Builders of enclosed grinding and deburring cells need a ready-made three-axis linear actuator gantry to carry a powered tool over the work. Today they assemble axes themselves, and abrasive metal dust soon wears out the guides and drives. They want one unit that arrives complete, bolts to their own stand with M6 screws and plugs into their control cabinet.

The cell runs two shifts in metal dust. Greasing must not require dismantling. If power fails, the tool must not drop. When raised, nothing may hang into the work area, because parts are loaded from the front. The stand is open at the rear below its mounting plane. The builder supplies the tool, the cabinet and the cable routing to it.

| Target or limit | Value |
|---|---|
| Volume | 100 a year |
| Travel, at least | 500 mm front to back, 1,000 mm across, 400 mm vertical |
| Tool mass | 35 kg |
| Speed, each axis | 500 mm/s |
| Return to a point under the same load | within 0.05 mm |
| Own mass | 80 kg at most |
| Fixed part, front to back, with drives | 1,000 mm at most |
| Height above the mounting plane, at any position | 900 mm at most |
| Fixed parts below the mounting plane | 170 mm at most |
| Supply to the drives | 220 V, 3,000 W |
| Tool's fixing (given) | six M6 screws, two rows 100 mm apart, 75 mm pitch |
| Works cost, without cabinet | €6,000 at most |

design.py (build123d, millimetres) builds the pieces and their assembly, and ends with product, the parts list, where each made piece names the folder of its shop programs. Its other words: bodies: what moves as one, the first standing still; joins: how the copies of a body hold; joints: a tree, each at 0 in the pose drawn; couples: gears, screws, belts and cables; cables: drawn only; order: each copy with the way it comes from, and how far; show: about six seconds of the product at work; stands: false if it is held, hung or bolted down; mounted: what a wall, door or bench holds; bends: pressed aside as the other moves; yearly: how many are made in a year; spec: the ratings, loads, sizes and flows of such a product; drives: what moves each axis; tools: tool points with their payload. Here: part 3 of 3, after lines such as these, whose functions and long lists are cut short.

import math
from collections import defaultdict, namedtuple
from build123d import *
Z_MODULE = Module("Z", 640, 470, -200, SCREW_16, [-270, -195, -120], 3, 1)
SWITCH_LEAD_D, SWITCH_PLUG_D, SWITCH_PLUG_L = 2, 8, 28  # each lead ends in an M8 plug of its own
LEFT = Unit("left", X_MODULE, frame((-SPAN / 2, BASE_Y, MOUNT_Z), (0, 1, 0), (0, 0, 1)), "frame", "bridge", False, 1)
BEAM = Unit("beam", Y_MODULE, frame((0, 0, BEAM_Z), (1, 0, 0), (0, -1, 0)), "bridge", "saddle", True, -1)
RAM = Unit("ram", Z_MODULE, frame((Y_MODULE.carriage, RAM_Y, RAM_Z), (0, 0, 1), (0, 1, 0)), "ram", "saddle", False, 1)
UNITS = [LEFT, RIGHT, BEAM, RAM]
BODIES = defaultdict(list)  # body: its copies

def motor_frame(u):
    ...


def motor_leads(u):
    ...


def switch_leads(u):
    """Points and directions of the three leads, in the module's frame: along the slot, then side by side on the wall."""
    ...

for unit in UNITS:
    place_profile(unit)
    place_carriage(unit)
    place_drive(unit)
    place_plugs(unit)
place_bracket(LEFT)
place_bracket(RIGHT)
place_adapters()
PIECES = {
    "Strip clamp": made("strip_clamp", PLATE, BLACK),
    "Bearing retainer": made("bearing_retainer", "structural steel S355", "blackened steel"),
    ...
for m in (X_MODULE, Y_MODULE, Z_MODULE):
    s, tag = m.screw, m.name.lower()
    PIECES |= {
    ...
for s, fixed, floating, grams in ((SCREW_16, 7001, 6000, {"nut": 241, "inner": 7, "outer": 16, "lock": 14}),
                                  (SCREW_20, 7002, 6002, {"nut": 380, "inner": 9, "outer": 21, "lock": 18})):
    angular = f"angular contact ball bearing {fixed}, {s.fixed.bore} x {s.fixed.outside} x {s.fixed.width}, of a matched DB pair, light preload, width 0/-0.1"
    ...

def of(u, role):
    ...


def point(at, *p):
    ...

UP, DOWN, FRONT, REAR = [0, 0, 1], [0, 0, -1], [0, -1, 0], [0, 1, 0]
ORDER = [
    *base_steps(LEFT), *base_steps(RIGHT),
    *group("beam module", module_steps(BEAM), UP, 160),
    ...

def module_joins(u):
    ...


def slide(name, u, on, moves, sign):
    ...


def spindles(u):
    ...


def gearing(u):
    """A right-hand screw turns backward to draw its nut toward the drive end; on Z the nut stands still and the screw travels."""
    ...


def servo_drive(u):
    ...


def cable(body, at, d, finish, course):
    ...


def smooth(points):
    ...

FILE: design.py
def module_cables(u):
    return ([cable(u.fixed, motor_frame(u), lead.d, lead.finish, smooth(points)) for lead, points in motor_leads(u)]
            + [cable(u.fixed, u.at, SWITCH_LEAD_D, "black rubber", course) for course in switch_leads(u)])


# The full payload twists the beam by 1 mm at the tool, at mid-span with Z down.
TOOL_POINT, PAYLOAD = point(RAM.at, Z_MODULE.mounts[1], 0, 0), 35  # six M6 in the base face of Z; its 50 kg rating less what it weighs itself
UNDER_THE_ARCH = "Lifting roller", "Pressing roller", "Wiper", "Carriage", "Carriage screw", "Carriage end", "Roller keeper", "Keeper screw"

product = {
    "name": "Three-axis ball screw gantry",
    "yearly": 100,
    "pieces": PIECES,
    "bodies": dict(BODIES),
    "joins": [join for u in UNITS for join in module_joins(u)],
    "joints": [slide("X", LEFT, "frame", "bridge", 1), slide("Y", BEAM, "bridge", "saddle", 1), slide("Z", RAM, "saddle", "ram", -1),
               *[joint for u in UNITS for joint in spindles(u)]],
    "couples": [couple for u in UNITS for couple in gearing(u)],
    "drives": [servo_drive(u) for u in UNITS],
    "tools": [{"on": "Base profile Z-1", "at": TOOL_POINT, "payload_kg": PAYLOAD}],
    "bends": [[of(u, "Dust strip")[0], copy] for u in UNITS for role in UNDER_THE_ARCH for copy in of(u, role)],
    # Supply: the four servo drives, the controller and the safety relay are in a cabinet of their own, on 230 V AC.
    # 220 V three-phase from each drive, 4.7 A rated and 14 A peak, with earth: orange lead, 4 x 0.75 mm2, to its motor.
    # 5 V, 0.2 A from each drive, and the position back to it: green lead to the motor's encoder.
    # 24 V, 0.5 A from the Z drive's brake output: black lead to the Z motor's spring-applied brake.
    # 24 V, 10 mA from the cabinet's 350 W supply to each home and limit switch through its own M8 plug, and its NPN output back to the controller.
    # The cabinet gives each drive its circuit breaker, and each drive trips on its motor's overload.
    # Each motor's case is earthed by its lead; the builder earths each module at one of its mounting holes.
    # The cabinet's two-channel stop button takes the torque off all four drives and drops the brake.
    # All leads end near the motors; the builder carries them on to the cabinet in drag chains of his own.
    "cables": [lead for u in UNITS for lead in module_cables(u)],
    "order": ORDER,
    "show": [{"move": {"X": -300, "Y": -500}, "seconds": 1.2}, {"move": {"Z": -145}, "seconds": 0.7}, {"move": {"Y": 400}, "seconds": 1.8, "steady": True},
             {"move": {"X": 150}, "seconds": 1, "steady": True}, {"move": {"Z": 0}, "seconds": 0.7}, {"move": {"X": 0, "Y": 0}, "seconds": 0.9}],
    "stands": False,
    "mounted": ["Base profile X-1", "Base profile X-2"],
    "spec": {"grams": 66000,
             "loads": [{"on": "Base profile Z-1", "newtons": round(9.81 * PAYLOAD), "way": DOWN, "at": TOOL_POINT}],
             "mates": [["Base profile Z-1", "M6"], ["Base profile X-1", "M6"], ["Base profile X-2", "M6"]],
             "volts": 220, "watts": 3000},
}
